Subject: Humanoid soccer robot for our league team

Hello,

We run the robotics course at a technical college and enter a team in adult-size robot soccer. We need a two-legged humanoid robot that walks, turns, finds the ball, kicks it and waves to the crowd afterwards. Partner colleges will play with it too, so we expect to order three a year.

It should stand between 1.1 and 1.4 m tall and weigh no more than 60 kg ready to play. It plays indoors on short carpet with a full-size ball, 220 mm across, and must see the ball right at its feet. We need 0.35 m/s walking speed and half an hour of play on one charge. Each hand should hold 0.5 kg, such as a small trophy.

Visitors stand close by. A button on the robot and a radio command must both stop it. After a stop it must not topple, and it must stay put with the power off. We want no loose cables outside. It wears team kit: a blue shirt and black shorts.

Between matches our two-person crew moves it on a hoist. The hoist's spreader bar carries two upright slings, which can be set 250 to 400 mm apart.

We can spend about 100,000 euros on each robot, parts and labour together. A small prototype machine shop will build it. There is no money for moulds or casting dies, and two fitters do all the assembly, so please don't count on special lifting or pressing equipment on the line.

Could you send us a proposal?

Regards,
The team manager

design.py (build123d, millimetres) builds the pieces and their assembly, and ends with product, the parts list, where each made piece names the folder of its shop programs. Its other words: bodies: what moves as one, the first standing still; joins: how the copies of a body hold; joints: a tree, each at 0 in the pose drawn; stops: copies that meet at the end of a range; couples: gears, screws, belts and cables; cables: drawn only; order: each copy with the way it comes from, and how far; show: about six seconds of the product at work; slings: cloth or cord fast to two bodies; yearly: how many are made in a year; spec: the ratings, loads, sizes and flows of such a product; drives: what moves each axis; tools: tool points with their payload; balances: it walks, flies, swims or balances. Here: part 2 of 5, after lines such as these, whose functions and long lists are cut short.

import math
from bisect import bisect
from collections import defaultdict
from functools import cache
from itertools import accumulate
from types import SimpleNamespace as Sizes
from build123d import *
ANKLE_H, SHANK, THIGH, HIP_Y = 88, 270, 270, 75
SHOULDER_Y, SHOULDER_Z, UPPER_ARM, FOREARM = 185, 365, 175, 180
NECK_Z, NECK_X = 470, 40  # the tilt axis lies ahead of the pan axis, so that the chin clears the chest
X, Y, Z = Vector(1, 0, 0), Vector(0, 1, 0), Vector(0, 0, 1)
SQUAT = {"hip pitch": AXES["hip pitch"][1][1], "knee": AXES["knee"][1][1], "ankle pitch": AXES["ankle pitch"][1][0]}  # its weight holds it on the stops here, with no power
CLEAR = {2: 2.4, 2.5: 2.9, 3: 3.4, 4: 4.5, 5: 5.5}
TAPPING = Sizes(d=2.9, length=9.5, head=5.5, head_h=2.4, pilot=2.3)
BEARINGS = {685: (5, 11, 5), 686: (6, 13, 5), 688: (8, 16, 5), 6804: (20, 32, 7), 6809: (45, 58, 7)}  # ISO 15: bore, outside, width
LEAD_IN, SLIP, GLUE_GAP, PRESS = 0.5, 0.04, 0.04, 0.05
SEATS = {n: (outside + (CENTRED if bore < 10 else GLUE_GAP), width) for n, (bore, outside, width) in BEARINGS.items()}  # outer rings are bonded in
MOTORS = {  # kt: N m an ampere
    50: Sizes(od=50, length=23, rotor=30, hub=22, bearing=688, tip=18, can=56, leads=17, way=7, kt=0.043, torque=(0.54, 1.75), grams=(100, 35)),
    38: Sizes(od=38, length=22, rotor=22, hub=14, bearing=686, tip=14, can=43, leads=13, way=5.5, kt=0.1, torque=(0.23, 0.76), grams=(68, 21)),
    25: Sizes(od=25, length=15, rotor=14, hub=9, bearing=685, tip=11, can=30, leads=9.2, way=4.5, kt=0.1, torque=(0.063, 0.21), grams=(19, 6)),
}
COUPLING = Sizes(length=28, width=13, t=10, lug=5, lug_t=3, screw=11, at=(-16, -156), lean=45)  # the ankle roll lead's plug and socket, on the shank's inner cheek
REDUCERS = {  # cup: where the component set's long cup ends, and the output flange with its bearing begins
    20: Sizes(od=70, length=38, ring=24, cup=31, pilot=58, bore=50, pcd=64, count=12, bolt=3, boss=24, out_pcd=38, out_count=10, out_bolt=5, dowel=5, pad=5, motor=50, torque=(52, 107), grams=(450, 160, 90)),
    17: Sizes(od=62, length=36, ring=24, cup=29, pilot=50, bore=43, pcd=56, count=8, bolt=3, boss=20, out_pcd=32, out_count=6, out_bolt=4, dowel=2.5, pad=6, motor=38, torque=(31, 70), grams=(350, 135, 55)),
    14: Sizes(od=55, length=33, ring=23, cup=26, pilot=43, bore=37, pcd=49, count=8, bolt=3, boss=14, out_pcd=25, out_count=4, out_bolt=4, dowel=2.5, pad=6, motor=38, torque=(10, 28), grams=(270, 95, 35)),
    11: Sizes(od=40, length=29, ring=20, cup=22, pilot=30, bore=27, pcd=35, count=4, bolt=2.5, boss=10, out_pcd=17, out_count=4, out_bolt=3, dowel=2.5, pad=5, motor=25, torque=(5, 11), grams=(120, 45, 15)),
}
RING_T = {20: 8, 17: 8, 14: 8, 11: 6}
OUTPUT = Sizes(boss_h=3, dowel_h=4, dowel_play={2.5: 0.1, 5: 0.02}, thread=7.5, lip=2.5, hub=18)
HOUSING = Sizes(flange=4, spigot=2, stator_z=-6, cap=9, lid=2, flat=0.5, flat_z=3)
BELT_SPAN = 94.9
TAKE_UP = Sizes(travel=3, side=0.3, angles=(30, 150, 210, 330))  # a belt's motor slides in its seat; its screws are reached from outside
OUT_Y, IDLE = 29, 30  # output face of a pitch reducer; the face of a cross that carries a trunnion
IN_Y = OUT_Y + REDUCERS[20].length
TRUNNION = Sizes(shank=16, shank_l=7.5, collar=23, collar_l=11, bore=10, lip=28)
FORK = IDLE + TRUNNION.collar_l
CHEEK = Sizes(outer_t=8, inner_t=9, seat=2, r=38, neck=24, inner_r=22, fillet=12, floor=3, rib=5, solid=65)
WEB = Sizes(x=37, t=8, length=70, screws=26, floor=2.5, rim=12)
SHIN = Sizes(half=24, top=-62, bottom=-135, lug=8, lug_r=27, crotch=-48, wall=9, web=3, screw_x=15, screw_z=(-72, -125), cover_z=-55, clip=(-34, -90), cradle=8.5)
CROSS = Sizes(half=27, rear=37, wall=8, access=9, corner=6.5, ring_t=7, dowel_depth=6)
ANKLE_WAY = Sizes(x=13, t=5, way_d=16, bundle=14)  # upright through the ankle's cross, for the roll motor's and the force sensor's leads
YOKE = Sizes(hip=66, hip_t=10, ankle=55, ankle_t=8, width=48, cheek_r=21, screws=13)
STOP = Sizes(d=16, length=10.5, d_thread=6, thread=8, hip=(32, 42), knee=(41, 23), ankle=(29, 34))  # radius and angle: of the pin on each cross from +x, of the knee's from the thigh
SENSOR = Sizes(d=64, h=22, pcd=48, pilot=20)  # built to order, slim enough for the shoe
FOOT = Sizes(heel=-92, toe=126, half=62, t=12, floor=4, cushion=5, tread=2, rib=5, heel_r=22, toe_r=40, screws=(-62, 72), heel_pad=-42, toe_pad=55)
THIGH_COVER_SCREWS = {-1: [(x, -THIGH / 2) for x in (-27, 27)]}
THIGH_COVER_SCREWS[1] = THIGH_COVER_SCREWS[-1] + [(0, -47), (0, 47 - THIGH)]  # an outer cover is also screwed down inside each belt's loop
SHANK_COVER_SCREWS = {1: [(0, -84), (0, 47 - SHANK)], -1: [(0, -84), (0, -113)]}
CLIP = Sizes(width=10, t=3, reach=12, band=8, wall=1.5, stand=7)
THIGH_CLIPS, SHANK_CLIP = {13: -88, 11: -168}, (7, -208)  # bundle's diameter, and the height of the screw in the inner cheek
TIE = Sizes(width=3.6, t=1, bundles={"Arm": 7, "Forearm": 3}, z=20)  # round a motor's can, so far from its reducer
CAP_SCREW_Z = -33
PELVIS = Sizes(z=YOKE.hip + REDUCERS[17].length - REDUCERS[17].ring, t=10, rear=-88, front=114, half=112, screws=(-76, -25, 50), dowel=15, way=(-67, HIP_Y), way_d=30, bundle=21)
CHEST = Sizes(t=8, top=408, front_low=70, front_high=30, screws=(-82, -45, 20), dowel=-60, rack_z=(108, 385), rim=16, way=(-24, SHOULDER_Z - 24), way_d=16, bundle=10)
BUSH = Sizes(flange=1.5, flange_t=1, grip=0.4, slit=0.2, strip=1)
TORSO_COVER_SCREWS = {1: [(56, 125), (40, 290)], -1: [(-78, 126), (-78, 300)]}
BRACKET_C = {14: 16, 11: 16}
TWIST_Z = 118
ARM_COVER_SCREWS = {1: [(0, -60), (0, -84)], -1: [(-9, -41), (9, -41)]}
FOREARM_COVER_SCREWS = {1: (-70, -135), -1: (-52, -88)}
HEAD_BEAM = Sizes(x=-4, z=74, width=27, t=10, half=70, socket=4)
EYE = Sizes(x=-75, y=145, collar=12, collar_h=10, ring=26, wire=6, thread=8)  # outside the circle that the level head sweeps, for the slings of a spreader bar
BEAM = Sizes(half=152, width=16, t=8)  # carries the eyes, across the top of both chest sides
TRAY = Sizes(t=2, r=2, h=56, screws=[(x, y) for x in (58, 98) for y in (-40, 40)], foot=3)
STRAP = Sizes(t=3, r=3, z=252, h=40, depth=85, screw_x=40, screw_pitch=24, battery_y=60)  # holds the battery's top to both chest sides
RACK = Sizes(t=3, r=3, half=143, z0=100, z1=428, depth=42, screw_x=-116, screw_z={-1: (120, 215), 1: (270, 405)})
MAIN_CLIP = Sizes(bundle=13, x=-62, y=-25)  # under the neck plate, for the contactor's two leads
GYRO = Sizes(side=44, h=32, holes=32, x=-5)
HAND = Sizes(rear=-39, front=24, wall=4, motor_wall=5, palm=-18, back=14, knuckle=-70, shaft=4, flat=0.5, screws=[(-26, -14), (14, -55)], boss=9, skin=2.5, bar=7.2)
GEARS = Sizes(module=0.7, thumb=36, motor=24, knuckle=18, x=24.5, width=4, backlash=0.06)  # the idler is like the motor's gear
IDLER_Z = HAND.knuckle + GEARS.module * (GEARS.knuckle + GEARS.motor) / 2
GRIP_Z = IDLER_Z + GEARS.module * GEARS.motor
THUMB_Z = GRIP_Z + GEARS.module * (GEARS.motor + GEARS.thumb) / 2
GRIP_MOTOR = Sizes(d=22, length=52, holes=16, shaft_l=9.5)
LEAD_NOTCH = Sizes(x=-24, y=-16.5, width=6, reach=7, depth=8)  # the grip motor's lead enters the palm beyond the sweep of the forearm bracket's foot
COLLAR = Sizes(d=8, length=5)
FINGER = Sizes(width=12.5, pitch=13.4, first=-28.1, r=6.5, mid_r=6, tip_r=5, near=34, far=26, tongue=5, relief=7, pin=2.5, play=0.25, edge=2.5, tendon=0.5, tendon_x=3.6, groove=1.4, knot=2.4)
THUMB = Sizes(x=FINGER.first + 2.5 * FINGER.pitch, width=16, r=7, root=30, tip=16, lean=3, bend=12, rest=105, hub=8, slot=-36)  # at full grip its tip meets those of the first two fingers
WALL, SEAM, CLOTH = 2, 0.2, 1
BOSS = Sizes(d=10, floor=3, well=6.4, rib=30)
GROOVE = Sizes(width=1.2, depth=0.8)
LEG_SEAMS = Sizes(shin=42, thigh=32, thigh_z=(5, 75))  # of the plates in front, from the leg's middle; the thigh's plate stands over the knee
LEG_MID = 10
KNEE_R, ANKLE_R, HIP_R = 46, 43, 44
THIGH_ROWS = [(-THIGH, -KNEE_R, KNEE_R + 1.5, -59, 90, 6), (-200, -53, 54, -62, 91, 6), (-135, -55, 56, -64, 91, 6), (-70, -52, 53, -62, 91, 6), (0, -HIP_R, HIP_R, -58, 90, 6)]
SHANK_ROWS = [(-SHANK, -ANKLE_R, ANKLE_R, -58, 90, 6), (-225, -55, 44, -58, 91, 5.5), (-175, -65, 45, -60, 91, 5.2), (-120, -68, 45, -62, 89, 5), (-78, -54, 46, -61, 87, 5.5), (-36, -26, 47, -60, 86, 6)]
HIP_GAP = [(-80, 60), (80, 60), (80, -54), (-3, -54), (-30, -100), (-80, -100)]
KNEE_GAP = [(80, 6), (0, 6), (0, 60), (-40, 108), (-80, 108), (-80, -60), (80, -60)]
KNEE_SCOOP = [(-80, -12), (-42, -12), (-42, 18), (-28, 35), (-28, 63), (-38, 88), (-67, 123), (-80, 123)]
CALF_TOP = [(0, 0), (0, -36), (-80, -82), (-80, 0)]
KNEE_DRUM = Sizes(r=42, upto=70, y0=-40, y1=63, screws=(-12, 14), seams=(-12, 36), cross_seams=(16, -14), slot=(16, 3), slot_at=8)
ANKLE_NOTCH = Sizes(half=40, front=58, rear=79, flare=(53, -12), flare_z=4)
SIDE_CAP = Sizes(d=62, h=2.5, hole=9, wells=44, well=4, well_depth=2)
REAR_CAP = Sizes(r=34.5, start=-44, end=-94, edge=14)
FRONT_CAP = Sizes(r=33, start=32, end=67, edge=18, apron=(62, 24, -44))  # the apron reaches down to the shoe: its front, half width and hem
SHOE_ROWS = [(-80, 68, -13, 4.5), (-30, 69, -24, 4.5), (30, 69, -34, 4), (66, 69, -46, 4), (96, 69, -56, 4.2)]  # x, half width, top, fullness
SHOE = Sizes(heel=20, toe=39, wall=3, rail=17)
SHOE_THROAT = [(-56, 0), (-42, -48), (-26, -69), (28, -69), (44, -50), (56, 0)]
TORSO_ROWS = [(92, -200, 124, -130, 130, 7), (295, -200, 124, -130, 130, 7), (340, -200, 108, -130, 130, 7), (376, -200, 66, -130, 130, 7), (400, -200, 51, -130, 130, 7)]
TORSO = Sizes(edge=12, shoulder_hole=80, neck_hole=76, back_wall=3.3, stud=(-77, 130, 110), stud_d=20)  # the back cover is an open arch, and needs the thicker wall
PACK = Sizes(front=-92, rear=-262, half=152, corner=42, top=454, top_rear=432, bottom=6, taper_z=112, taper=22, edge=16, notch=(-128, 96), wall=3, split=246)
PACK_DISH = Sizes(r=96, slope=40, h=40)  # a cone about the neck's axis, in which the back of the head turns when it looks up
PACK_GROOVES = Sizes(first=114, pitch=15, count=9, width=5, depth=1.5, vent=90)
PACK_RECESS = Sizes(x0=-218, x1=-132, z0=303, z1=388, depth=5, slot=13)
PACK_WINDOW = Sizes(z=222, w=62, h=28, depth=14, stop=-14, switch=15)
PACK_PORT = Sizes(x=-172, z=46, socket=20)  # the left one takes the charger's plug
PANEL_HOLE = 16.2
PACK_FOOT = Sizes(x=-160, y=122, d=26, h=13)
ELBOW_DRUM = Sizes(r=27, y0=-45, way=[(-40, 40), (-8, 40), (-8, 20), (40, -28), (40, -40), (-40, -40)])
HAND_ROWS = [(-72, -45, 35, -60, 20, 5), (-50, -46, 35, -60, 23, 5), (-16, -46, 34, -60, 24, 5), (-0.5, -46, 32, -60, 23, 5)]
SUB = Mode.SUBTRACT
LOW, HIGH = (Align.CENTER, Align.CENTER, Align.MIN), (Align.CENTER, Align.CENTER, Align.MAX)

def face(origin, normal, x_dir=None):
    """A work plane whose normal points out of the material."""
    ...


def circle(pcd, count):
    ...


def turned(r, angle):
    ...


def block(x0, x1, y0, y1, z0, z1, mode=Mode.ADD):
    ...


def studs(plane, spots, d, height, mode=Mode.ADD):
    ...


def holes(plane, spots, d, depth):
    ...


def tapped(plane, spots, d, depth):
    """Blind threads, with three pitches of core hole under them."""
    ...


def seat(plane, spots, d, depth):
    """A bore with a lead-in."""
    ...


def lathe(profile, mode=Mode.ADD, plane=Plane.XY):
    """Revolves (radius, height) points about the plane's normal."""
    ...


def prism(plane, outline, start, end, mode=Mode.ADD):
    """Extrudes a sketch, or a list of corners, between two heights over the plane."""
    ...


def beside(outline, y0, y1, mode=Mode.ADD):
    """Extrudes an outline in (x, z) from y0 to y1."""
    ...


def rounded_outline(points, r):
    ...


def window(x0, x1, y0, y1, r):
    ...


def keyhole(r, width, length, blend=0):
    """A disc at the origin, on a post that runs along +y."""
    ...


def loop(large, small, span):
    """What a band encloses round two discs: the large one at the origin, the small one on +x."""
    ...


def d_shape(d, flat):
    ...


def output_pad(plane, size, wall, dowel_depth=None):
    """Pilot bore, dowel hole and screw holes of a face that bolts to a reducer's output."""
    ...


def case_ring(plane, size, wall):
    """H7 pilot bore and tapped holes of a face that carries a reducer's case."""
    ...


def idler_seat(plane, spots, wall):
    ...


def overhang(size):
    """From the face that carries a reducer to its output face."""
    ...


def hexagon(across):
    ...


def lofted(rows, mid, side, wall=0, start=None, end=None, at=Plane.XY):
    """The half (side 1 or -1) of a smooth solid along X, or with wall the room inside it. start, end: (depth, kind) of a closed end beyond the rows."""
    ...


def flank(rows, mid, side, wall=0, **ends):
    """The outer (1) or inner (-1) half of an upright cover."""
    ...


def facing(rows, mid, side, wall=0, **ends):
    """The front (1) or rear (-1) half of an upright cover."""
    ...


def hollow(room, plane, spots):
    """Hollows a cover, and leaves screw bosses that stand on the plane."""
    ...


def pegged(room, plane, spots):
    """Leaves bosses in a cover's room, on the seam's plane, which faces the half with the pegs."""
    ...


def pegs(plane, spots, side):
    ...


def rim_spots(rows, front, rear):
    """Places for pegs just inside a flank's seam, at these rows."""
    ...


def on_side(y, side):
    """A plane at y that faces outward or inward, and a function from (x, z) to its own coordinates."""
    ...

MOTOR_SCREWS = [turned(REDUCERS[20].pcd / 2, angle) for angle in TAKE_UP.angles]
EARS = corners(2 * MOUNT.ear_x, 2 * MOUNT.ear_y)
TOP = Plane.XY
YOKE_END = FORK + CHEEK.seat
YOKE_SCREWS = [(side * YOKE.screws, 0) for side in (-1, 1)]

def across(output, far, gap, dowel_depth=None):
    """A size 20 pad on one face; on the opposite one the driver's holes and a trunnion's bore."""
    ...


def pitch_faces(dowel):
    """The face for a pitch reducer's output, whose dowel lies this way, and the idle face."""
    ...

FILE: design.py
def cheek_stop(on_cross, turn, way):
    """The place of a cheek's pin, which comes this way round against the cross's pin when the joint has made its turn."""
    r, angle = on_cross
    return turned(r, angle - way * (2 * math.degrees(math.asin(STOP.d / 2 / r)) + abs(turn)))


HIP_STOP, ANKLE_STOP = cheek_stop(STOP.hip, SQUAT["hip pitch"], 1), cheek_stop(STOP.ankle, SQUAT["ankle pitch"], -1)
KNEE_STOP, KNEE_REST = (turned(STOP.knee[0], 90 + STOP.knee[1] + turn) for turn in (0, SQUAT["knee"]))  # in the thigh, and where it comes to lie in the shank


def stop_threads(on_cross):
    """Above and below, so that a cross serves left and right."""
    tapped(face((0, -IDLE, 0), -Y), [turned(on_cross[0], side * on_cross[1]) for side in (-1, 1)], STOP.d_thread, STOP.thread + 0.5)


def make_stop_pin():
    """A steel pin in a bonded sleeve of hard urethane; it is screwed down on z = 0."""
    s = STOP
    with BuildPart() as pin:
        lathe([(0, -s.thread), (s.d_thread / 2, -s.thread), (s.d_thread / 2, 0), (s.d / 2, 0), (s.d / 2, s.length), (0, s.length)])
        prism(TOP, hexagon(5), s.length / 2, s.length, SUB)
    return pin.part


def make_hip_cross():
    """An open frame: the leg's harness runs down through its middle."""
    with BuildPart() as cross:
        prism(TOP, window(-CROSS.rear, IDLE, -IDLE, OUT_Y, 3), -CROSS.half, CROSS.half)
        prism(TOP, window(CROSS.wall - CROSS.rear, IDLE - CROSS.wall, CROSS.wall - IDLE, OUT_Y - CROSS.wall, CROSS.corner), -CROSS.half, CROSS.half, SUB)
        across(*pitch_faces(X), OUT_Y + IDLE, CROSS.dowel_depth)
        stop_threads(STOP.hip)
        across(face((-CROSS.rear, 0, 0), -X), face((IDLE, 0, 0), X), CROSS.rear + IDLE, CROSS.dowel_depth)
    return cross.part


def make_ankle_cross():
    """The roll motor lies fore and aft inside it; the pitch dowel lies beside its can, where a screw's head has no room."""
    g, rear = REDUCERS[17], face((-CROSS.rear, 0, 0), -X)
    with BuildPart() as cross:
        block(CROSS.ring_t - CROSS.rear, IDLE, -IDLE, OUT_Y, -CROSS.half, CROSS.half)
        studs(face((-CROSS.rear, 0, 0), X), [(0, 0)], g.od, CROSS.ring_t)
        seat(rear, [(0, 0)], MOTORS[38].can + 0.1, CROSS.rear + IDLE - CROSS.wall)
        tapped(rear, circle(g.pcd, g.count), g.bolt, CROSS.ring_t + 1)
        across(*pitch_faces(-X), OUT_Y + IDLE)
        stop_threads(STOP.ankle)
        seat(face((IDLE, 0, 0), X), [(0, 0)], TRUNNION.shank, CROSS.wall)
        holes(face((ANKLE_WAY.x, 0, CROSS.half), Z), [(0, 0)], ANKLE_WAY.way_d, 2 * CROSS.half)
    return cross.part


# Cheeks lie flat: y runs up the link, z = 0 is the face inside the fork.
UP = face((0, 0, 0), -Z, -X)
WEB_SPOTS = [(side * (WEB.x + WEB.t / 2), -THIGH / 2 + k * WEB.screws) for side in (-1, 1) for k in (-1, 0, 1)]
SHIN_SPOTS = [(side * SHIN.screw_x, z) for side in (-1, 1) for z in SHIN.screw_z]


def cheek_outline(discs, neck, middle):
    """Discs (y, radius) on a strip (half width, y0, y1), with a wider middle; inside corners are blended."""
    with BuildSketch() as sketch:
        for half, y0, y1 in (neck, middle):
            with Locations((0, (y0 + y1) / 2)):
                Rectangle(2 * half, abs(y1 - y0))
        for y, r in discs:
            with Locations((0, y)):
                Circle(r)
        offset(amount=CHEEK.fillet)
        offset(amount=-CHEEK.fillet)
    return sketch.sketch


def belt_seats(axis, motor):
    """Seats for a reducer with its pulley shaft, and for the motor that drives it. The first is closed, and keeps the grease from the belt."""
    g, t = REDUCERS[20], CHEEK.outer_t
    seat(UP, [(0, axis)], g.od, CHEEK.seat)
    seat(UP.offset(-CHEEK.seat), [(0, axis)], *SEATS[688])
    holes(UP, [(0, axis)], BEARINGS[688][1] - 2, t)
    holes(UP, [(x, axis + y) for x, y in circle(g.pcd, g.count)], g.bolt, t)
    for spots, width, depth in (([(0, 0)], g.od + TAKE_UP.side, CHEEK.seat), ([(0, 0)], g.bore + 1, t), (MOTOR_SCREWS, CLEAR[g.bolt], t)):
        with BuildSketch() as slots:
            with Locations(*[(x, motor + y) for x, y in spots]):
                SlotCenterToCenter(TAKE_UP.travel, width, rotation=90)
        extrude(slots.sketch, depth, mode=SUB)


THIGH_MIDDLE = (WEB.x + WEB.t, -(THIGH + WEB.length) / 2, -(THIGH - WEB.length) / 2)


def web_rebates(t, screws):
    for side in (-1, 1):
        block(side * WEB.x, side * 2 * WEB.x, THIGH_MIDDLE[1] - 25, THIGH_MIDDLE[2] + 25, 0, CHEEK.seat, SUB)
    holes(UP, WEB_SPOTS, CLEAR[4], t)
    holes(UP, screws, 3, t)


def make_thigh_outer_cheek():
    spots = (0, -BELT_SPAN, BELT_SPAN - THIGH, -THIGH)
    with BuildPart() as cheek:
        prism(TOP, cheek_outline([(y, CHEEK.r) for y in spots], (CHEEK.neck, 0, -THIGH), THIGH_MIDDLE), 0, CHEEK.outer_t)
        belt_seats(*spots[:2])
        belt_seats(*spots[:1:-1])
        web_rebates(CHEEK.outer_t, THIGH_COVER_SCREWS[1])
    return cheek.part


def ribbed(half, y0, y1, count):
    """A row of pockets with ribs between them."""
    step = (y1 - y0 + CHEEK.rib) / count
    for k in range(count):
        prism(TOP, window(-half, half, y0 + k * step, y0 + (k + 1) * step - CHEEK.rib, 6.5), 0, CHEEK.inner_t - CHEEK.floor, SUB)


def both_sides(spot, axis):
    """Of a cheek, which serves left and right."""
    return [(side * spot[0], axis + spot[1]) for side in (-1, 1)]


def make_thigh_inner_cheek():
    r = CHEEK.inner_r
    with BuildPart() as cheek:
        prism(TOP, cheek_outline([(0, r), (-THIGH, r)], (r, 0, -THIGH), THIGH_MIDDLE), 0, CHEEK.inner_t)
        idler_seat(UP, [(0, 0), (0, -THIGH)], CHEEK.inner_t)
        ribbed(r - CHEEK.rib, CHEEK.solid - THIGH, -CHEEK.solid, 3)
        holes(UP, both_sides(HIP_STOP, 0) + both_sides(KNEE_STOP, -THIGH), STOP.d_thread, CHEEK.inner_t)
        web_rebates(CHEEK.inner_t, THIGH_COVER_SCREWS[-1] + [(0, z) for z in THIGH_CLIPS.values()])
    return cheek.part


FORK_SPAN = (-FORK - CHEEK.seat, IN_Y)


def make_thigh_web():
    """Closes the thigh's box in front and behind: x runs from cheek to cheek."""
    length = FORK_SPAN[1] - FORK_SPAN[0]
    with BuildPart() as web:
        Box(length, WEB.length, WEB.t, align=LOW)
        for side in (-1, 1):
            x0, x1 = sorted((side * CHEEK.rib / 2, side * (length / 2 - WEB.rim - 4)))
            prism(TOP, window(x0, x1, CHEEK.rib - WEB.length / 2, WEB.length / 2 - CHEEK.rib, 6.5), WEB.floor, WEB.t, SUB)
            tapped(face((side * length / 2, 0, WEB.t / 2), X * side), [(k * WEB.screws, 0) for k in (-1, 0, 1)], 4, 11)
    return web.part


SHIN_MIDDLE = (SHIN.half, SHIN.top, SHIN.bottom)
COUPLING_SCREW = tuple(Vector(COUPLING.at) + Vector(turned(COUPLING.screw, 90 - COUPLING.lean)))[:2]


def shin_rebate(t, screws):
    block(-SHIN.half - 20, SHIN.half + 20, SHIN.bottom, SHIN.top, 0, CHEEK.seat, SUB)
    holes(UP, SHIN_SPOTS, CLEAR[5], t)
    holes(UP, screws, 3, t)


def make_shank_outer_cheek():
    with BuildPart() as cheek:
        prism(TOP, cheek_outline([(-SHANK, CHEEK.r), (BELT_SPAN - SHANK, CHEEK.r)], (CHEEK.neck, SHIN.top, -SHANK), SHIN_MIDDLE), 0, CHEEK.outer_t)
        belt_seats(-SHANK, BELT_SPAN - SHANK)
        shin_rebate(CHEEK.outer_t, SHANK_COVER_SCREWS[1])
    return cheek.part


def make_shank_inner_cheek():
    r = CHEEK.inner_r
    with BuildPart() as cheek:
        prism(TOP, cheek_outline([(-SHANK, r)], (r, SHIN.top, -SHANK), SHIN_MIDDLE), 0, CHEEK.inner_t)
        idler_seat(UP, [(0, -SHANK)], CHEEK.inner_t)
        ribbed(r - CHEEK.rib, 2 * r - SHANK, BELT_SPAN - SHANK, 1)
        holes(UP, both_sides(ANKLE_STOP, -SHANK), STOP.d_thread, CHEEK.inner_t)
        shin_rebate(CHEEK.inner_t, SHANK_COVER_SCREWS[-1] + [(0, SHANK_CLIP[1])] + both_sides(COUPLING_SCREW, 0))
    return cheek.part


def make_shank_frame():
    """Two lugs on the knee axis, over an I-section that spreads to the shank's cheeks."""
    s, (y0, y1) = SHIN, FORK_SPAN
    with BuildPart() as frame:
        beside(Rot(0, 0, 180) * keyhole(s.lug_r, 2 * s.half, -s.top, CHEEK.fillet), -IDLE, OUT_Y)
        block(-s.half, s.half, y0, y1, s.bottom, s.top)
        block(-s.half, s.half, 1 - FORK, -IDLE, s.top, KNEE_REST[1])  # a shoulder, with a cradle for the thigh's stop pin
        cradle = Vector(KNEE_REST) - Vector(turned(s.cradle - STOP.d / 2, 180 + STOP.knee[1] + SQUAT["knee"]))
        studs(face((0, -IDLE, 0), -Y), both_sides((cradle.X, cradle.Y), 0), 2 * s.cradle, FORK - IDLE, SUB)
        prism(Plane.YZ, window(s.lug - IDLE, OUT_Y - s.lug, s.crotch, 2 * s.lug_r, 8.5), -s.lug_r, s.lug_r, SUB)
        for side in (-1, 1):
            prism(Plane.YZ, window(y0 + s.wall + 7, y1 - s.wall - 7, s.bottom + 5, s.top - 3, 8.5), *sorted((side * s.web / 2, side * s.half)), SUB)
            plane, spots = on_side(FORK_SPAN[side > 0], side)
            tapped(plane, spots(SHIN_SPOTS), 5, 11.5)
        across(*pitch_faces(-Z), OUT_Y + IDLE)
        for side in (-1, 1):
            tapped(face((side * s.half, 0, s.cover_z), X * side), [(y, 0) for y in KNEE_DRUM.screws], 3, 8)
            tapped(face((side * s.half, *s.clip), X * side), [(0, 0)], 3, 6)
    return frame.part


ANKLE_OUT = -CROSS.rear - HOUSING.flange - REDUCERS[17].length
SENSOR_SCREWS = circle(SENSOR.pcd, 4)


def make_ankle_yoke():
    g, top = REDUCERS[17], YOKE.ankle_t - YOKE.ankle
    with BuildPart() as yoke:
        block(ANKLE_OUT - g.pad, YOKE_END, -YOKE.width / 2, YOKE.width / 2, -YOKE.ankle, top)
        prism(Plane.YZ, Rot(0, 0, 180) * keyhole(YOKE.width / 2, YOKE.width, YOKE.ankle), ANKLE_OUT - g.pad, ANKLE_OUT)
        output_pad(face((ANKLE_OUT, 0, 0), X, Z), 17, g.pad)
        holes(TOP.offset(top), SENSOR_SCREWS, CLEAR[5], YOKE.ankle_t)
        seat(face((0, 0, -YOKE.ankle), -Z), [(0, 0)], SENSOR.pilot, YOKE.ankle_t)
        tapped(face((YOKE_END, 0, top - YOKE.ankle_t / 2), X), YOKE_SCREWS, 4, 11)
    return yoke.part


def sensor_threads():
    return [(5, Vector(x, y, z), depth) for x, y in SENSOR_SCREWS for z, depth in ((0, 10), (-SENSOR.h, -9))]


def make_force_sensor():
    with BuildPart() as sensor:
        Cylinder((SENSOR.d - SLIP) / 2, SENSOR.h, align=HIGH)
        Cylinder((SENSOR.pilot - SLIP) / 2, OUTPUT.boss_h, align=LOW)
        for d, at, depth in sensor_threads():
            holes(face(at, Z * math.copysign(1, depth)), [(0, 0)], d, abs(depth))
    return sensor.part


def sole():
    f = FOOT
    with BuildSketch() as sketch:
        with Locations(((f.heel + f.toe) / 2, 0)):
            Rectangle(f.toe - f.heel, 2 * f.half)
        fillet(sketch.vertices().group_by(Axis.X)[0], f.heel_r)
        fillet(sketch.vertices().group_by(Axis.X)[-1], f.toe_r)
    return sketch.sketch


def make_foot_plate():
    """z = 0 is the underside; ribs run out from the sensor's seat."""
    f, inset = FOOT, FOOT.rib + 9
    with BuildPart() as plate:
        prism(TOP, sole(), 0, f.t)
        seat(TOP.offset(f.t), [(0, 0)], SENSOR.d, f.t - f.floor)
        holes(TOP.offset(f.t), SENSOR_SCREWS, CLEAR[5], f.t)
        for side in (-1, 1):
            y0, y1 = sorted((side * f.rib / 2, side * (f.half - inset)))
            for x0, x1 in ((f.heel + 8, -38), (38, 73), (78, f.toe - 14)):
                prism(TOP, window(x0, x1, y0, y1, 8), f.floor - 1.5, f.t, SUB)
            prism(TOP, window(-33, 33, *sorted((side * 37, side * (f.half - f.rib))), 8), f.floor - 1.5, f.t, SUB)
            tapped(face((0, side * f.half, f.t / 2), Y * side), [(x, 0) for x in f.screws], 3, 8)
    return plate.part


def make_heel_pad(t):
    """A layer under the heel: the foam cushion that takes the landing shock, or the rubber tread on it."""
    with BuildPart() as pad:
        prism(TOP, sole(), -t / 2, t / 2)
        block(FOOT.heel_pad, FOOT.toe, -FOOT.half, FOOT.half, -t, t, SUB)
    return pad.part


def make_toe_pad(t):
    with BuildPart() as pad:
        prism(TOP, sole(), -t / 2, t / 2)
        block(FOOT.toe_pad, FOOT.toe, FOOT.rib, FOOT.half, -t, t, Mode.INTERSECT)
    return pad.part


def make_cable_clip(bundle):
    """Is screwed down at the origin; its band closes round a bundle that runs along y."""
    c = CLIP
    band = face((0, c.reach - c.band / 2, c.stand + bundle / 2), Y)
    with BuildPart() as clip:
        prism(TOP, window(-c.width / 2, c.width / 2, -c.width / 2, c.reach + c.band / 2, 2), 0, c.t)
        block(-c.t, c.t, c.reach - c.band / 2, c.reach + c.band / 2, 0, c.stand)
        studs(band, [(0, 0)], bundle + 2 * c.wall, c.band)
        studs(band, [(0, 0)], bundle, c.band, SUB)
        holes(TOP.offset(c.t), [(0, 0)], CLEAR[3], c.t)
    return clip.part


# ================================================================ torso frame
PELVIS_TOP = PELVIS.z + PELVIS.t
GYRO_SCREWS = [(GYRO.x + k * GYRO.holes / 2, k * GYRO.holes / 2) for k in (-1, 1)]


def edge_holes(t, screws, dowel):
    for side in (-1, 1):
        edge = face((0, side * PELVIS.half, t / 2), Y * side)
        tapped(edge, [(x, 0) for x in screws], 4, 10)
        holes(edge, [(dowel, 0)], 4 - 0.02, 8)


def make_pelvis_plate():
    p, top = PELVIS, TOP.offset(PELVIS.t)
    with BuildPart() as plate:
        prism(TOP, rounded_outline([(p.rear, -p.half), (CHEST.front_low, -p.half), (p.front, 18 - p.half), (p.front, p.half - 18), (CHEST.front_low, p.half), (p.rear, p.half)], 3), 0, p.t)
        for side in (-1, 1):
            ears = [(x, side * HIP_Y + y) for x, y in EARS]
            holes(top, [(0, side * HIP_Y)], REDUCERS[17].od + 0.1, p.t)
            holes(top, ears, CLEAR[5], p.t)
            holes(top, ears, 10, 5)
            holes(top, [(p.way[0], side * p.way[1])], p.way_d, p.t)
            prism(TOP, window(58, 104, *sorted((side * 50, side * 88)), 8), 0, p.t, SUB)
        prism(TOP, window(28, 104, -31, 31, 8), 0, p.t, SUB)
        prism(TOP, window(-78, -36, -17, 17, 8), 0, p.t, SUB)
        holes(top, TRAY.screws, 4, p.t)
        holes(top, GYRO_SCREWS, CLEAR[4], p.t)
        edge_holes(p.t, p.screws, p.dowel)
    return plate.part


def make_neck_plate():
    c, p = CHEST, PELVIS
    with BuildPart() as plate:
        prism(TOP, window(p.rear, c.front_high, -p.half, p.half, 3), 0, c.t)
        case_ring(face((0, 0, 0), -Z), 11, c.t)
        for side in (-1, 1):
            prism(TOP, window(p.rear + 16, c.front_high - 14, *sorted((side * 30, side * (p.half - c.rim))), 10), 0, c.t, SUB)
        prism(TOP, window(p.rear + 12, -26, -20, 20, 10), 0, c.t, SUB)
        holes(TOP.offset(c.t), [(MAIN_CLIP.x, MAIN_CLIP.y)], 3, c.t)
        edge_holes(c.t, c.screws, c.dowel)
    return plate.part


CHEST_SCREWS = [(x, PELVIS.z + PELVIS.t / 2) for x in PELVIS.screws] + [(x, CHEST.top - CHEST.t / 2) for x in CHEST.screws]
STRAP_SCREWS = [(STRAP.screw_x, STRAP.z + side * STRAP.screw_pitch / 2) for side in (-1, 1)]
CHEST_DOWELS = [(PELVIS.dowel, PELVIS.z + PELVIS.t / 2), (CHEST.dowel, CHEST.top - CHEST.t / 2)]


def make_chest_side():
    """A truss from the pelvis to the shoulder: y is the torso's height, z = 0 its middle plane."""
    c, x0, t = CHEST, PELVIS.rear, CHEST.t / 2
    top = TOP.offset(t)
    with BuildPart() as side:
        prism(TOP, rounded_outline([(x0, PELVIS.z), (c.front_low, PELVIS.z), (c.front_low, 140), (c.front_high, c.top), (x0, c.top)], 3), -t, t)
        for outline in ([(-68, 102), (46, 102), (-68, 200)], [(48, 118), (40, 204), (-52, 204)], [(-68, 218), (30, 218), (-68, 316)], [(30, 236), (26, 322), (-56, 322)]):
            prism(TOP, rounded_outline(outline, 7), -t, t, SUB)
        for way in (1, -1):  # it serves left and right
            seat(face((0, SHOULDER_Z, way * t), Z * way), [(0, 0)], REDUCERS[14].pilot, t)
        holes(top, [(x, SHOULDER_Z + y) for x, y in circle(REDUCERS[14].pcd, REDUCERS[14].count)] + TORSO_COVER_SCREWS[1] + TORSO_COVER_SCREWS[-1], 3, c.t)
        holes(top, CHEST_SCREWS + STRAP_SCREWS, CLEAR[4], c.t)
        holes(top, [c.way], c.way_d, c.t)
        holes(top, CHEST_DOWELS, 4.02, c.t)
        tapped(face((x0, 0, 0), -X), [(z, 0) for z in c.rack_z], 4, 11)
        tapped(face((EYE.x, c.top, 0), Y), [(0, 0)], 5, 11)
    return side.part


BEAM_SCREWS = [(EYE.x, side * (PELVIS.half + CHEST.t / 2)) for side in (-1, 1)]
EYE_SPOTS = [(EYE.x, side * EYE.y) for side in (-1, 1)]


def make_lifting_beam():
    b = BEAM
    with BuildPart() as beam:
        block(EYE.x - b.width / 2, EYE.x + b.width / 2, -b.half, b.half, 0, b.t)
        holes(TOP.offset(b.t), BEAM_SCREWS, CLEAR[5], b.t)
        holes(TOP.offset(b.t), EYE_SPOTS, 5, b.t)
    return beam.part


def make_cable_bush(plate):
    """Is slit, to go round a harness after its plugs have passed the bare hole, and grips it there; the plate's face is at z = 0."""
    b, bore, r = BUSH, plate.bundle / 2, plate.way_d / 2
    with BuildPart() as bush:
        lathe([(bore, -plate.t), (r + b.grip / 2, -plate.t), (r + b.grip / 2, 0), (r + b.flange, 0), (r + b.flange, b.flange_t), (bore, b.flange_t)])
        block(0, 2 * r, -b.slit / 2, b.slit / 2, -plate.t, b.flange_t, SUB)
    return bush.part


# ================================================================ arm and neck frames
def leaning_post(r, width, ahead, height):
    """A disc on a post that rises upright from the origin, and then leans toward -x."""
    knee = Vector(0, width / 3)
    way = Vector(-ahead, height) - knee
    with BuildSketch() as sketch:
        Rectangle(width, knee.Y, align=(Align.CENTER, Align.MIN))
        Polygon(knee + X * width / 2, knee + way + X * width / 2, knee + way - X * width / 2, knee - X * width / 2, align=None)
        with Locations(knee + way):
            Circle(r)
        fillet([v for v in sketch.vertices() if v.Y > 1], 8.5)
    return sketch.sketch


def bracket(pad, ring, height, reach, ahead=0):
    """An angle from one reducer's output, at z = 0, to the ring that carries the next, whose axis runs along x."""
    g, t = REDUCERS[pad], RING_T[ring]
    r, rim = g.bore / 2, REDUCERS[ring].od / 2 + 1
    post = leaning_post(rim, 2 * r, ahead, height) if ahead else Pos(0, height) * Rot(0, 0, 180 * (height > 0)) * keyhole(rim, 2 * r, height if height > 0 else g.pad - height, 8.5)
    prism(TOP, Rot(0, 0, -90) * keyhole(r, 2 * r, reach + t), 0, g.pad)
    prism(Plane.YZ, post, reach, reach + t)
    output_pad(face((0, 0, 0), -Z), pad, g.pad)
    case_ring(face((reach, -ahead, height), -X), ring, t)


SHOULDER_OUT = PELVIS.half + overhang(14)
ROLL_OUT = BRACKET_C[14] + overhang(14)
ELBOW_OUT = BRACKET_C[11] + overhang(11)
PAN_OUT = CHEST.top - CHEST.t + overhang(11)


def make_shoulder_bracket():
    with BuildPart() as part:
        bracket(14, 14, SHOULDER_Y - SHOULDER_OUT, BRACKET_C[14])
    return part.part


def make_arm_bracket():
    with BuildPart() as part:
        bracket(14, 11, -ROLL_OUT, TWIST_Z - overhang(11))
        holes(TOP.offset(REDUCERS[14].pad), [(-z, y) for y, z in ARM_COVER_SCREWS[1] + ARM_COVER_SCREWS[-1]], 3, REDUCERS[14].pad)
    return part.part


ELBOW_DRUM_SCREW = ELBOW_DRUM.r + 6


def make_elbow_bracket():
    height = UPPER_ARM - TWIST_Z
    with BuildPart() as part:
        bracket(11, 11, height, BRACKET_C[11])
        holes(face((BRACKET_C[11], 0, height - ELBOW_DRUM_SCREW), -X), [(0, 0)], 3, RING_T[11])
    return part.part


def make_forearm_bracket():
    with BuildPart() as part:
        bracket(11, 11, -ELBOW_OUT, FOREARM - overhang(11))
        holes(TOP.offset(REDUCERS[11].pad), [(-z, 0) for z in FOREARM_COVER_SCREWS[1] + FOREARM_COVER_SCREWS[-1]], 3, REDUCERS[11].pad)
    return part.part


def make_neck_bracket():
    with BuildPart() as part:
        bracket(11, 11, NECK_Z - PAN_OUT, BRACKET_C[11], NECK_X)
    return part.part


def make_cable_tie(bundle, motor=25):
    """Binds a bundle, on +x, to a motor's can."""
    can = MOTORS[motor].can / 2
    with BuildPart() as tie:
        for grow, mode in ((TIE.t, Mode.ADD), (0, SUB)):
            prism(TOP, loop(can + grow, bundle / 2 + grow, can + bundle / 2), -TIE.width / 2, TIE.width / 2, mode)
    return tie.part


HEAD_ARM = math.hypot(HEAD_BEAM.x, HEAD_BEAM.z)


def make_head_frame():
    """An arm on the tilt output, with a beam across its end that carries both shells."""
    b, g = HEAD_BEAM, REDUCERS[11]
    ends = (-b.half - ELBOW_OUT, b.half - ELBOW_OUT)
    with BuildPart() as frame:
        prism(TOP, Rot(0, 0, -90) * keyhole(b.width / 2, b.width, HEAD_ARM), 0, g.pad)
        block(HEAD_ARM - b.t / 2, HEAD_ARM + b.t / 2, -b.width / 2, b.width / 2, *ends)
        fillet(frame.edges().filter_by(Axis.Y).filter_by(lambda e: abs(e.center().X - HEAD_ARM + b.t / 2) < 0.01 and -0.01 < e.center().Z < g.pad + 0.01), CROSS.corner)
        output_pad(face((0, 0, 0), -Z), 11, g.pad)
        for z, way in zip(ends, (-Z, Z)):
            tapped(face((HEAD_ARM, 0, z), way), [(0, 0)], 3, 8)
    return frame.part


# ================================================================ hand
def digit(r0, r1, length, width):
    """A tapered phalanx along -z, with its pivot along x."""
    lean = math.degrees(math.asin((r0 - r1) / length))
    a, b = Vector(turned(r0, -lean)), Vector(turned(r1, -lean)) - Y * length
    with BuildPart() as part:
        with BuildSketch(Plane.YZ):
            with BuildLine():
                ThreePointArc(a, (0, r0), (-a.X, a.Y))
                Line((-a.X, a.Y), (-b.X, b.Y))
                ThreePointArc((-b.X, b.Y), (0, -length - r1), b)
                Line(b, a)
            make_face()
        extrude(amount=width / 2, both=True)
        fillet([e for f in part.faces().filter_by(Axis.X) for e in f.edges()], FINGER.edge)
    return part.part


ALONG_X = Plane((0, 0, 0), Z, X)  # a shaft's flat faces the wrist
GRIP_SCREWS = [(side * GRIP_MOTOR.holes / 2, GRIP_Z) for side in (-1, 1)]


def make_palm():
    h, g, n = HAND, REDUCERS[11], LEAD_NOTCH
    inner = h.front - h.motor_wall
    with BuildPart() as palm:
        prism(Plane.YZ, rounded_outline([(h.palm, 0), (h.palm, h.knuckle + 8), (-6, h.knuckle - 8), (6, h.knuckle - 8), (h.back, h.knuckle + 12), (h.back, 0)], 4), h.rear, h.front)
        block(h.rear + h.wall, inner, h.palm + h.skin, h.back, -g.pad, h.knuckle - 8, SUB)
        block(h.rear + h.wall, inner, h.palm, h.back, h.knuckle + 9, h.knuckle - 8, SUB)
        block(h.rear, inner, -4, 10, h.knuckle + h.bar, h.knuckle + h.bar + 2.2)  # the tendons are tied to this bar
        block(THUMB.x - THUMB.width / 2 - FINGER.play, THUMB.x + THUMB.width / 2 + FINGER.play, h.palm, 0, -g.pad, THUMB.slot, SUB)
        for (x, z), top in zip(h.screws, (-g.pad, GRIP_Z)):
            block(x - 4, x + 5, h.back - h.boss, h.back, top, z - 4)
            holes(face((x, h.back, z), Y), [(0, 0)], TAPPING.pilot, h.boss - 1)
        holes(TOP, [(0, 0)], g.boss + FINGER.play, g.pad)
        holes(TOP, [(g.out_pcd / 2, 0)], g.dowel + FINGER.play, g.pad)
        holes(TOP, circle(g.out_pcd, g.out_count), CLEAR[g.out_bolt], g.pad)
        holes(face((0, 0, -g.pad), Z), circle(g.out_pcd, g.out_count), 6.5, 15)
        holes(Plane.YZ.offset(h.front), [(0, z) for z in (h.knuckle, IDLER_Z, GRIP_Z, THUMB_Z)], h.shaft + FINGER.play, h.front - h.rear)
        holes(Plane.YZ.offset(inner), [(0, GRIP_Z)], GRIP_MOTOR.d + 0.5, h.front - h.rear)
        holes(Plane.YZ.offset(h.front), GRIP_SCREWS, CLEAR[2], h.motor_wall)
        holes(Plane.YZ.offset(h.front), GRIP_SCREWS, 4.4, 2)
        block(n.x - n.width / 2, n.x + n.width / 2, h.palm, h.palm + n.reach, 0, -n.depth, SUB)
    return palm.part


def make_grip_motor():
    """Along z, with its mounting face at z = 0."""
    m = GRIP_MOTOR
    with BuildPart() as motor:
        Cylinder(m.d / 2, m.length, align=HIGH)
        holes(TOP, [(0, 0)], HAND.shaft + 0.05, 6)
        holes(TOP, [(0, y) for y, _ in GRIP_SCREWS], 2, 4)
    return motor.part


def make_grip_output():
    with BuildPart() as shaft:
        studs(TOP.offset(-6), [(0, 0)], HAND.shaft, 6 + HAND.motor_wall)
        prism(TOP, d_shape(HAND.shaft, HAND.flat), HAND.motor_wall, GRIP_MOTOR.shaft_l)
    return shaft.part


KNUCKLE_ENDS = (HAND.rear, GEARS.x + GEARS.width)


def make_knuckle_shaft():
    with BuildPart() as shaft:
        studs(TOP.offset(KNUCKLE_ENDS[0]), [(0, 0)], HAND.shaft, KNUCKLE_ENDS[1] - KNUCKLE_ENDS[0])
        block(HAND.shaft / 2 - HAND.flat, HAND.shaft, -HAND.shaft, HAND.shaft, *KNUCKLE_ENDS, SUB)
    return shaft.part


def make_gear(teeth):
    """Involute teeth of 20 degrees, and a D-shaped bore."""
    m, pressure = GEARS.module, math.radians(20)
    pitch = m * teeth / 2
    base, root, tip = pitch * math.cos(pressure), pitch - 1.25 * m, pitch + m
    involute = lambda r: math.tan(a := math.acos(min(base / r, 1))) - a
    half = lambda r: math.degrees((math.pi * m / 2 - GEARS.backlash) / (2 * pitch) + involute(pitch) - involute(r))
    start = max(base, root)
    flank_r = [root] * (root < base) + [start + (tip - start) * k / 3 for k in range(4)]
    tooth = [(r, -half(r)) for r in flank_r] + [(r, half(r)) for r in flank_r[::-1]]
    with BuildPart() as gear:
        prism(TOP, [turned(r, a + 360 * k / teeth) for k in range(teeth) for r, a in tooth], 0, GEARS.width)
        prism(TOP, d_shape(HAND.shaft + GLUE_GAP, HAND.flat), 0, GEARS.width, SUB)
    return gear.part


TENDON_LEAN = math.degrees(math.asin((FINGER.r + FINGER.mid_r + FINGER.tendon) / FINGER.near))

def make_finger():
    """Two tendons cross in its sides, from the palm to the fingertip."""
    f = FINGER
    with BuildPart() as finger:
        add(digit(f.r, f.mid_r, f.near, f.width))
        for side in (-1, 1):
            block(side * f.tongue / 2, side * f.width, -f.width, f.width, f.relief - f.near, -2 * f.near, SUB)
            for lean in (-TENDON_LEAN, TENDON_LEAN):
                with Locations(Pos(side * (f.tendon_x + f.edge), 0, -f.near * f.r / (f.r + f.mid_r)) * Rot(lean, 0, 0)):
                    Box(2 * f.edge + f.groove, f.groove, 2 * f.near, mode=SUB)
        prism(ALONG_X, d_shape(HAND.shaft + 0.1, HAND.flat), -f.width, f.width, SUB)
        holes(Plane.YZ.offset(f.width), [(0, -f.near)], f.pin + f.play, 2 * f.width)
    return finger.part


def make_fingertip():
    f = FINGER
    with BuildPart() as tip:
        add(digit(f.mid_r, f.tip_r, f.far, f.width))
        block(-f.tongue / 2 - f.play, f.tongue / 2 + f.play, -f.width, f.width, -f.relief, f.width, SUB)
        holes(Plane.YZ.offset(f.width), [(0, 0)], f.pin + f.play, 2 * f.width)
        edge = f.tendon_x + f.groove / 2
        lathe([(f.mid_r, -edge), (f.relief, -edge), (f.relief, edge), (f.mid_r, edge)], SUB, Plane.YZ)  # the tendons' way round the hub
        holes(Plane.YZ.offset(f.width), [(0, -f.relief)], f.knot, 2 * f.width)  # they are knotted here
    return tip.part


def make_thumb():
    t = THUMB
    with BuildPart() as thumb:
        add(Rot(t.lean, 0, 0) * digit(t.r, FINGER.r, t.root, t.width))
        add(Rot(t.lean, 0, 0) * Pos(0, 0, -t.root) * Rot(t.bend, 0, 0) * digit(FINGER.mid_r, FINGER.tip_r, t.tip, t.width - 1))
        prism(ALONG_X, hexagon(t.hub + 0.2), -t.width, t.width, SUB)
    return thumb.part


def make_thumb_hub():
    """Spreads the motor's whole torque from the shaft's flat into the nylon."""
    with BuildPart() as hub:
        prism(TOP, hexagon(THUMB.hub), 0, THUMB.width)
        prism(TOP, d_shape(HAND.shaft + GLUE_GAP, HAND.flat), 0, THUMB.width, SUB)
    return hub.part


def make_idler_collar():
    with BuildPart() as collar:
        lathe([((HAND.shaft + GLUE_GAP) / 2, 0), (COLLAR.d / 2, 0), (COLLAR.d / 2, COLLAR.length), ((HAND.shaft + GLUE_GAP) / 2, COLLAR.length)])
    return collar.part


@cache
def make_hand_cover():
    h, mid = HAND, HAND.palm + 1
    with BuildPart() as cover:
        add(flank(HAND_ROWS, mid, 1))
        plane, spots = on_side(h.back, 1)
        hollow(flank(HAND_ROWS, mid, 1, WALL), plane, spots(h.screws))
    return cover.part


# ================================================================ leg covers
CHEEK_FACE = {1: IN_Y - CHEEK.seat + CHEEK.outer_t, -1: -FORK - CHEEK.inner_t}
SLOT = (-FORK, IN_Y - CHEEK.seat - 1)


def seams(core, *boxes):
    """Grooves in a cover: what these boxes hold outside its core."""
    with BuildPart() as grooves:
        for box in boxes:
            block(*box)
        add(core, mode=SUB)
    return grooves.part


@cache
def make_thigh_cover(side):
    ends = dict(start=(KNEE_R, "barrel"), end=(HIP_R, "barrel"))
    seam, on_seam = on_side(LEG_MID, 1)
    rim = on_seam(rim_spots(THIGH_ROWS, (1, 3), (2,)))
    room = pegged(flank(THIGH_ROWS, LEG_MID, side, WALL, **ends), seam, rim)
    if side > 0:  # a wall along the scoop shuts the belt's channel, down to the cheek
        with BuildPart() as guard:
            beside([(x + WALL + SEAM, z - THIGH - SEAM) for x, z in KNEE_SCOOP], CHEEK_FACE[1] + 0.5, 100)
        room = room.cut(guard.part)
    y, (low, high), w = LEG_MID + side * LEG_SEAMS.thigh, [z - THIGH for z in LEG_SEAMS.thigh_z], GROOVE.width
    lines = seams(flank(THIGH_ROWS, LEG_MID, side, GROOVE.depth, **ends), (30, 80, y - w / 2, y + w / 2, low, high), (30, 80, y - side * w / 2, LEG_MID + side * 100, low, low + w))
    with BuildPart() as cover:
        add(flank(THIGH_ROWS, LEG_MID, side, **ends))
        add(lines, mode=SUB)
        plane, spots = on_side(CHEEK_FACE[side], side)
        hollow(room, plane, spots(THIGH_COVER_SCREWS[side]))
        pegs(seam, rim, side)
        beside(HIP_GAP, *SLOT, SUB)
        beside([(x, z - THIGH) for x, z in KNEE_GAP], *SLOT, SUB)
        beside([(x, z - THIGH) for x, z in KNEE_SCOOP], -100, 100, SUB)
        holes(face((0, side * 100, -THIGH), Y * side), [(0, 0)], SIDE_CAP.hole + 3, 50)
    return cover.part


def arch(half, top):
    return window(-half, half, -100, top, half - 1)


@cache
def make_shank_cover(side):
    ends, n = dict(start=(ANKLE_R, "barrel")), ANKLE_NOTCH
    cap = face((0, SHANK_ROWS[0][4 if side > 0 else 3], -SHANK), Y * side)
    seam, on_seam = on_side(LEG_MID, 1)
    rim = on_seam(rim_spots(SHANK_ROWS, (3, 4), (2, 3)))
    y = LEG_MID + side * LEG_SEAMS.shin
    line = seams(flank(SHANK_ROWS, LEG_MID, side, GROOVE.depth, **ends), (30, 80, y - GROOVE.width / 2, y + GROOVE.width / 2, ANKLE_R / 2 - SHANK, 0))
    with BuildPart() as cover:
        add(flank(SHANK_ROWS, LEG_MID, side, **ends))
        add(line, mode=SUB)
        lathe([(0, -12), (SIDE_CAP.d / 2, -12), (SIDE_CAP.d / 2, 0.5), (SIDE_CAP.d / 2 - 3, SIDE_CAP.h), (0, SIDE_CAP.h)], plane=cap)
        holes(cap.offset(SIDE_CAP.h), circle(SIDE_CAP.wells, 4), SIDE_CAP.well, SIDE_CAP.well_depth)
        plane, spots = on_side(CHEEK_FACE[side], side)
        hollow(pegged(flank(SHANK_ROWS, LEG_MID, side, WALL, **ends), seam, rim), plane, spots(SHANK_COVER_SCREWS[side]))
        pegs(seam, rim, side)
        holes(face((0, 100, 0), Y), [(0, 0)], 2 * (KNEE_R + 2), 200)
        beside(CALF_TOP, -100, 100, SUB)
        holes(face((0, side * 100, -SHANK), Y * side), [(0, 0)], SIDE_CAP.hole, 50)
        prism(Plane.YZ, Pos(0, -SHANK) * arch(n.half, n.front), 0, 100, SUB)
        prism(Plane.YZ, Pos(0, -SHANK) * arch(n.half, n.rear), -100, 0, SUB)
        flare = [(n.half, n.flare_z), n.flare, (n.flare[0], -2 * ANKLE_R)]  # the yoke and the force sensor swing here, at full roll in any pitch
        prism(Plane.YZ, [(y, z - SHANK) for y, z in flare + [(-y, z) for y, z in flare[::-1]]], -100, 100, SUB)
    return cover.part


def make_knee_cover():
    """A drum on the shank that slides under the thigh's covers."""
    k, g = KNEE_DRUM, GROOVE
    with BuildPart() as cover:
        studs(face((0, k.y0, 0), Y), [(0, 0)], 2 * k.r, k.y1 - k.y0)
        beside([(SHIN.half, -k.r), (60, -k.r), (60, 60), turned(60, k.upto), (0, 0), (SHIN.half, -k.r * 0.7)], k.y0, k.y1, Mode.INTERSECT)
        block(SHIN.half, SHIN.half + BOSS.floor, k.y0, k.y1, SHIN.top + 1, -0.7 * k.r)
        studs(face((0, k.y0, 0), Y), [(0, 0)], 2 * (k.r - WALL - 0.5), k.y1 - k.y0, SUB)
        for y in k.seams:
            lathe([(k.r - g.depth, y), (k.r + 1, y), (k.r + 1, y + g.width), (k.r - g.depth, y + g.width)], SUB, face((0, 0, 0), Y))
        with Locations(*[Rot(0, -angle, 0) * Pos(k.r, (k.y0 + k.y1) / 2, 0) for angle in k.cross_seams]):
            Box(2 * g.depth, k.y1 - k.y0, g.width, mode=SUB)
        with Locations(Rot(0, -k.slot_at, 0) * Pos(k.r, sum(k.seams) / 2, 0)):
            Box(4 * WALL, *k.slot, mode=SUB)
        holes(face((SHIN.half + BOSS.floor, 0, SHIN.cover_z), X), [(y, 0) for y in k.screws], CLEAR[3], BOSS.floor)
    return cover.part


def cup(r, start, end, edge, mode=Mode.ADD):
    """A round-ended cylinder along x."""
    with BuildPart() as part:
        studs(face((start, 0, 0), X * math.copysign(1, end - start)), [(0, 0)], 2 * r, abs(end - start))
        fillet(part.edges().filter_by(GeomType.CIRCLE).sort_by(Axis.X)[-(end > start)], edge)
    add(part.part, mode=mode)


def make_rear_ankle_cap():
    c, boss = REAR_CAP, face((ANKLE_OUT - REDUCERS[17].pad, 0, 0), -X)
    post, spigot = YOKE.width / 2 + 0.3, REDUCERS[17].pad - OUTPUT.boss_h
    with BuildPart() as cap:
        cup(c.r, c.start, c.end, c.edge)
        cup(c.r - WALL, c.start, c.end + WALL, c.edge - WALL, SUB)
        studs(boss, [(0, 0)], REDUCERS[17].boss + 3, boss.origin.X - c.end - 1)
        studs(boss.offset(-spigot), [(0, 0)], REDUCERS[17].boss - 0.5, spigot)
        holes(boss.offset(BOSS.floor), [(0, 0)], CLEAR[3], BOSS.floor + spigot)
        studs(boss.offset(BOSS.floor), [(0, 0)], 16, 30, SUB)
        block(boss.origin.X - 0.3, c.start, -post, post, -2 * c.r, -15, SUB)
    return cap.part


def make_front_ankle_cap():
    c, front, post = FRONT_CAP, FORK + CHEEK.inner_t, YOKE.width / 2 + 0.3
    plane = face((front, 0, CAP_SCREW_Z), X)
    with BuildPart() as cap:
        cup(c.r, c.start, c.end, c.edge)
        x, half, hem = c.apron
        prism(TOP, window(c.start, x, -half, half, 8), hem, 0)
        prism(TOP, window(c.start, x - WALL, WALL - half, half - WALL, 8 - WALL), hem, -c.r / 2, SUB)
        cup(c.r - WALL, c.start, c.end - WALL, c.edge - WALL, SUB)
        block(front, front + BOSS.floor, 1 - half, half - 1, CAP_SCREW_Z - 6, CAP_SCREW_Z + 8)
        block(c.start, front, -post, post, -2 * c.r, -15, SUB)
        studs(plane, [(0, 0)], CLEAR[3], BOSS.floor, SUB)
        studs(plane.offset(BOSS.floor), [(0, 0)], BOSS.well, 30, SUB)
    return cap.part


SOLE_Z = FOOT.cushion + FOOT.tread - ANKLE_H


@cache
def make_shoe():
    """The left half, with z = 0 at the ankle; the right half is its mirror image."""
    rows = [(x, -half, half, 2 * SOLE_Z - top, top, n) for x, half, top, n in SHOE_ROWS]
    ends, floor = dict(start=(SHOE.heel, "barrel"), end=(SHOE.toe, "barrel")), SOLE_Z - 0.5
    with BuildPart() as shoe:
        add(lofted(rows, floor, 1, **ends))
        plane, spots = on_side(FOOT.half, 1)
        rail = Solid.make_box(FOOT.toe - FOOT.heel - 50, 20, SHOE.rail + 1, Plane((FOOT.heel + 14, FOOT.half, floor - 1)))  # lies against the foot plate
        hollow(lofted(rows, floor, 1, SHOE.wall, **ends).cut(rail), plane, spots([(x, SOLE_Z + FOOT.t / 2) for x in FOOT.screws]))
        block(-200, 200, -100, SEAM, -100, 0, SUB)
        beside(SHOE_THROAT, 0, 100, SUB)
        prism(TOP, window(REAR_CAP.end - 14, FRONT_CAP.end + 3, -REAR_CAP.r - 2, REAR_CAP.r + 2, 14), CAP_SCREW_Z - 20, 0, SUB)
    return shoe.part


# ================================================================ torso covers and backpack
SHOULDER_PLANE = face((0, 200, SHOULDER_Z), Y)


@cache
def make_torso_cover(side):
    ends = dict(end=(TORSO.edge, "flat"))
    room = facing(TORSO_ROWS, 0, side, WALL if side > 0 else TORSO.back_wall, **ends)
    bosses = [on_side(way * (PELVIS.half + CHEST.t), way) for way in (1, -1)]
    with BuildPart() as cover:
        add(facing(TORSO_ROWS, 0, side, **ends))
        (left, on_left), (right, on_right) = bosses
        hollow(room.cut(*[Solid.make_cylinder(BOSS.d / 2, 20, Plane(right.location * Pos(*s))) for s in on_right(TORSO_COVER_SCREWS[side])]), left, on_left(TORSO_COVER_SCREWS[side]))
        studs(right.offset(-1), on_right(TORSO_COVER_SCREWS[side]), CLEAR[3], BOSS.floor + 2, SUB)
        studs(right.offset(BOSS.floor), on_right(TORSO_COVER_SCREWS[side]), BOSS.well, 20, SUB)
        holes(SHOULDER_PLANE, [(0, 0)], TORSO.shoulder_hole, 400)
        holes(TOP.offset(NECK_Z), [(0, 0)], TORSO.neck_hole, NECK_Z - CHEST.top)
        if side < 0:
            block(PELVIS.rear + 0.5, -300, -200, 200, 0, NECK_Z, SUB)
            block(EYE.x + BEAM.width / 2 + 0.5, PELVIS.rear, -BEAM.half, BEAM.half, CHEST.top - 0.5, NECK_Z, SUB)
    return cover.part


@cache
def pack_body(inset):
    """The backpack's outside, less inset all round."""
    p = PACK
    x0, x1, half = p.rear + inset, p.front - inset, p.half - inset
    with BuildPart() as body:
        with BuildSketch(TOP.offset(p.bottom + inset)) as plan:
            with Locations(((x0 + x1) / 2, 0)):
                Rectangle(x1 - x0, 2 * half)
            fillet(plan.vertices().group_by(Axis.X)[0], p.corner - inset)
        extrude(amount=p.top - p.bottom)
        beside([(p.front, 0), (p.front, p.top - inset), (p.rear, p.top_rear - inset), (p.rear, 0)], -half, half, Mode.INTERSECT)
        fillet(body.faces().sort_by(Axis.Z)[-1].edges().filter_by(lambda e: e.center().X < x1 - 1), p.edge - inset)
        beside([(x0, p.taper_z), (x0 + p.taper, p.bottom + inset), (x0 + p.taper, 0), (p.rear - 1, 0), (p.rear - 1, p.taper_z)], -p.half, p.half, SUB)
        block(p.notch[0] - inset, p.front, -p.half, p.half, 0, p.notch[1] + inset, SUB)
    return body.part


def pack_dish(inset, mode):
    """The hollow in the top's front edge, level with the rack, plus inset all round."""
    d, slope = PACK_DISH, math.radians(PACK_DISH.slope)
    r, z = d.r + inset * math.tan(slope / 2), RACK.z1 - inset
    lathe([(0, z), (r, z), (r + d.h / math.tan(slope), z + d.h), (0, z + d.h)], mode)


@cache
def make_backpack(part):
    """The upper (1) or lower (-1) part; they meet just above the grooves."""
    p, g, r, w = PACK, PACK_GROOVES, PACK_RECESS, PACK_WINDOW
    levels = [g.first + k * g.pitch for k in range(g.count)]
    with BuildPart() as bands:
        for z in levels:
            block(p.rear - 1, p.front - 24, -p.half - 1, p.half + 1, z, z + g.width)
        add(pack_body(g.depth), mode=SUB)
    with BuildPart() as dish:
        add(pack_body(0))
        pack_dish(p.wall, Mode.INTERSECT)
    with BuildPart() as pack:
        add(pack_body(0))
        add(pack_body(p.wall), mode=SUB)
        add(bands.part, mode=SUB)
        block(p.front, p.front - p.wall - 1, -RACK.half - 0.5, RACK.half + 0.5, RACK.z0 - 0.5, RACK.z1 + 1, SUB)
        add(dish.part)
        pack_dish(0, SUB)
        for z in levels[:3]:  # air inlets
            prism(Plane.YZ, window(-g.vent, g.vent, z + 1, z + g.width - 1, 1), p.rear, p.rear + p.wall, SUB)
        for side in (-1, 1):
            block(r.x0 - p.wall, r.x1 + p.wall, side * (p.half - r.depth - p.wall), side * (p.half - 1), r.z0 - p.wall, r.z1 + p.wall)
            beside(window(r.x0, r.x1, r.z0, r.z1, 6), *sorted((side * (p.half - r.depth), side * p.half)), SUB)
        studs(face((0, 0, p.bottom), -Z), [(PACK_FOOT.x, side * PACK_FOOT.y) for side in (-1, 1)], PACK_FOOT.d, PACK_FOOT.h)
        beside(window(r.x0 + 1, r.x0 + 1 + r.slot, r.z0 + 4, r.z1 - 4, 4), p.half - 20, p.half, SUB)  # air outlet
        prism(Plane.YZ, window(-w.w / 2 - WALL, w.w / 2 + WALL, w.z - w.h / 2 - WALL, w.z + w.h / 2 + WALL, 6), p.rear + g.depth, p.rear + w.depth + WALL)
        prism(Plane.YZ, window(-w.w / 2, w.w / 2, w.z - w.h / 2, w.z + w.h / 2, 4), p.rear, p.rear + w.depth, SUB)
        holes(face((p.rear + w.depth, 0, w.z), -X), [(w.stop, 0), (w.switch, 0)], PANEL_HOLE, WALL)
        for side in (-1, 1):
            plane, spots = on_side(side * RACK.half, side)
            screws = spots([(RACK.screw_x, z) for z in RACK.screw_z[part]])
            studs(plane, screws, 13, p.half - RACK.half - g.depth)
            studs(plane, screws, CLEAR[3], 20, SUB)
            studs(plane.offset(5), screws, BOSS.well, 20, SUB)
            holes(face((PACK_PORT.x, side * p.half, PACK_PORT.z), Y * side), [(0, 0)], PANEL_HOLE, p.wall)
        block(p.rear, p.front, -p.half, p.half, p.split + part * SEAM, p.split - part * p.top, SUB)
    return pack.part


# ================================================================ arm covers
def pillars(plane, spots, height):
    """Two screw bosses that go on past the seam to a bracket, with a rib between them that stands clear of it."""
    studs(plane, spots, BOSS.d, height)
    with BuildSketch() as rib:
        with BuildLine():
            Line(*spots)
        trace(line_width=WALL)
    prism(plane, rib.sketch, WALL, height + BOSS.rib)
    studs(plane, spots, CLEAR[3], BOSS.floor, SUB)
    studs(plane.offset(BOSS.floor), spots, BOSS.well, 100, SUB)
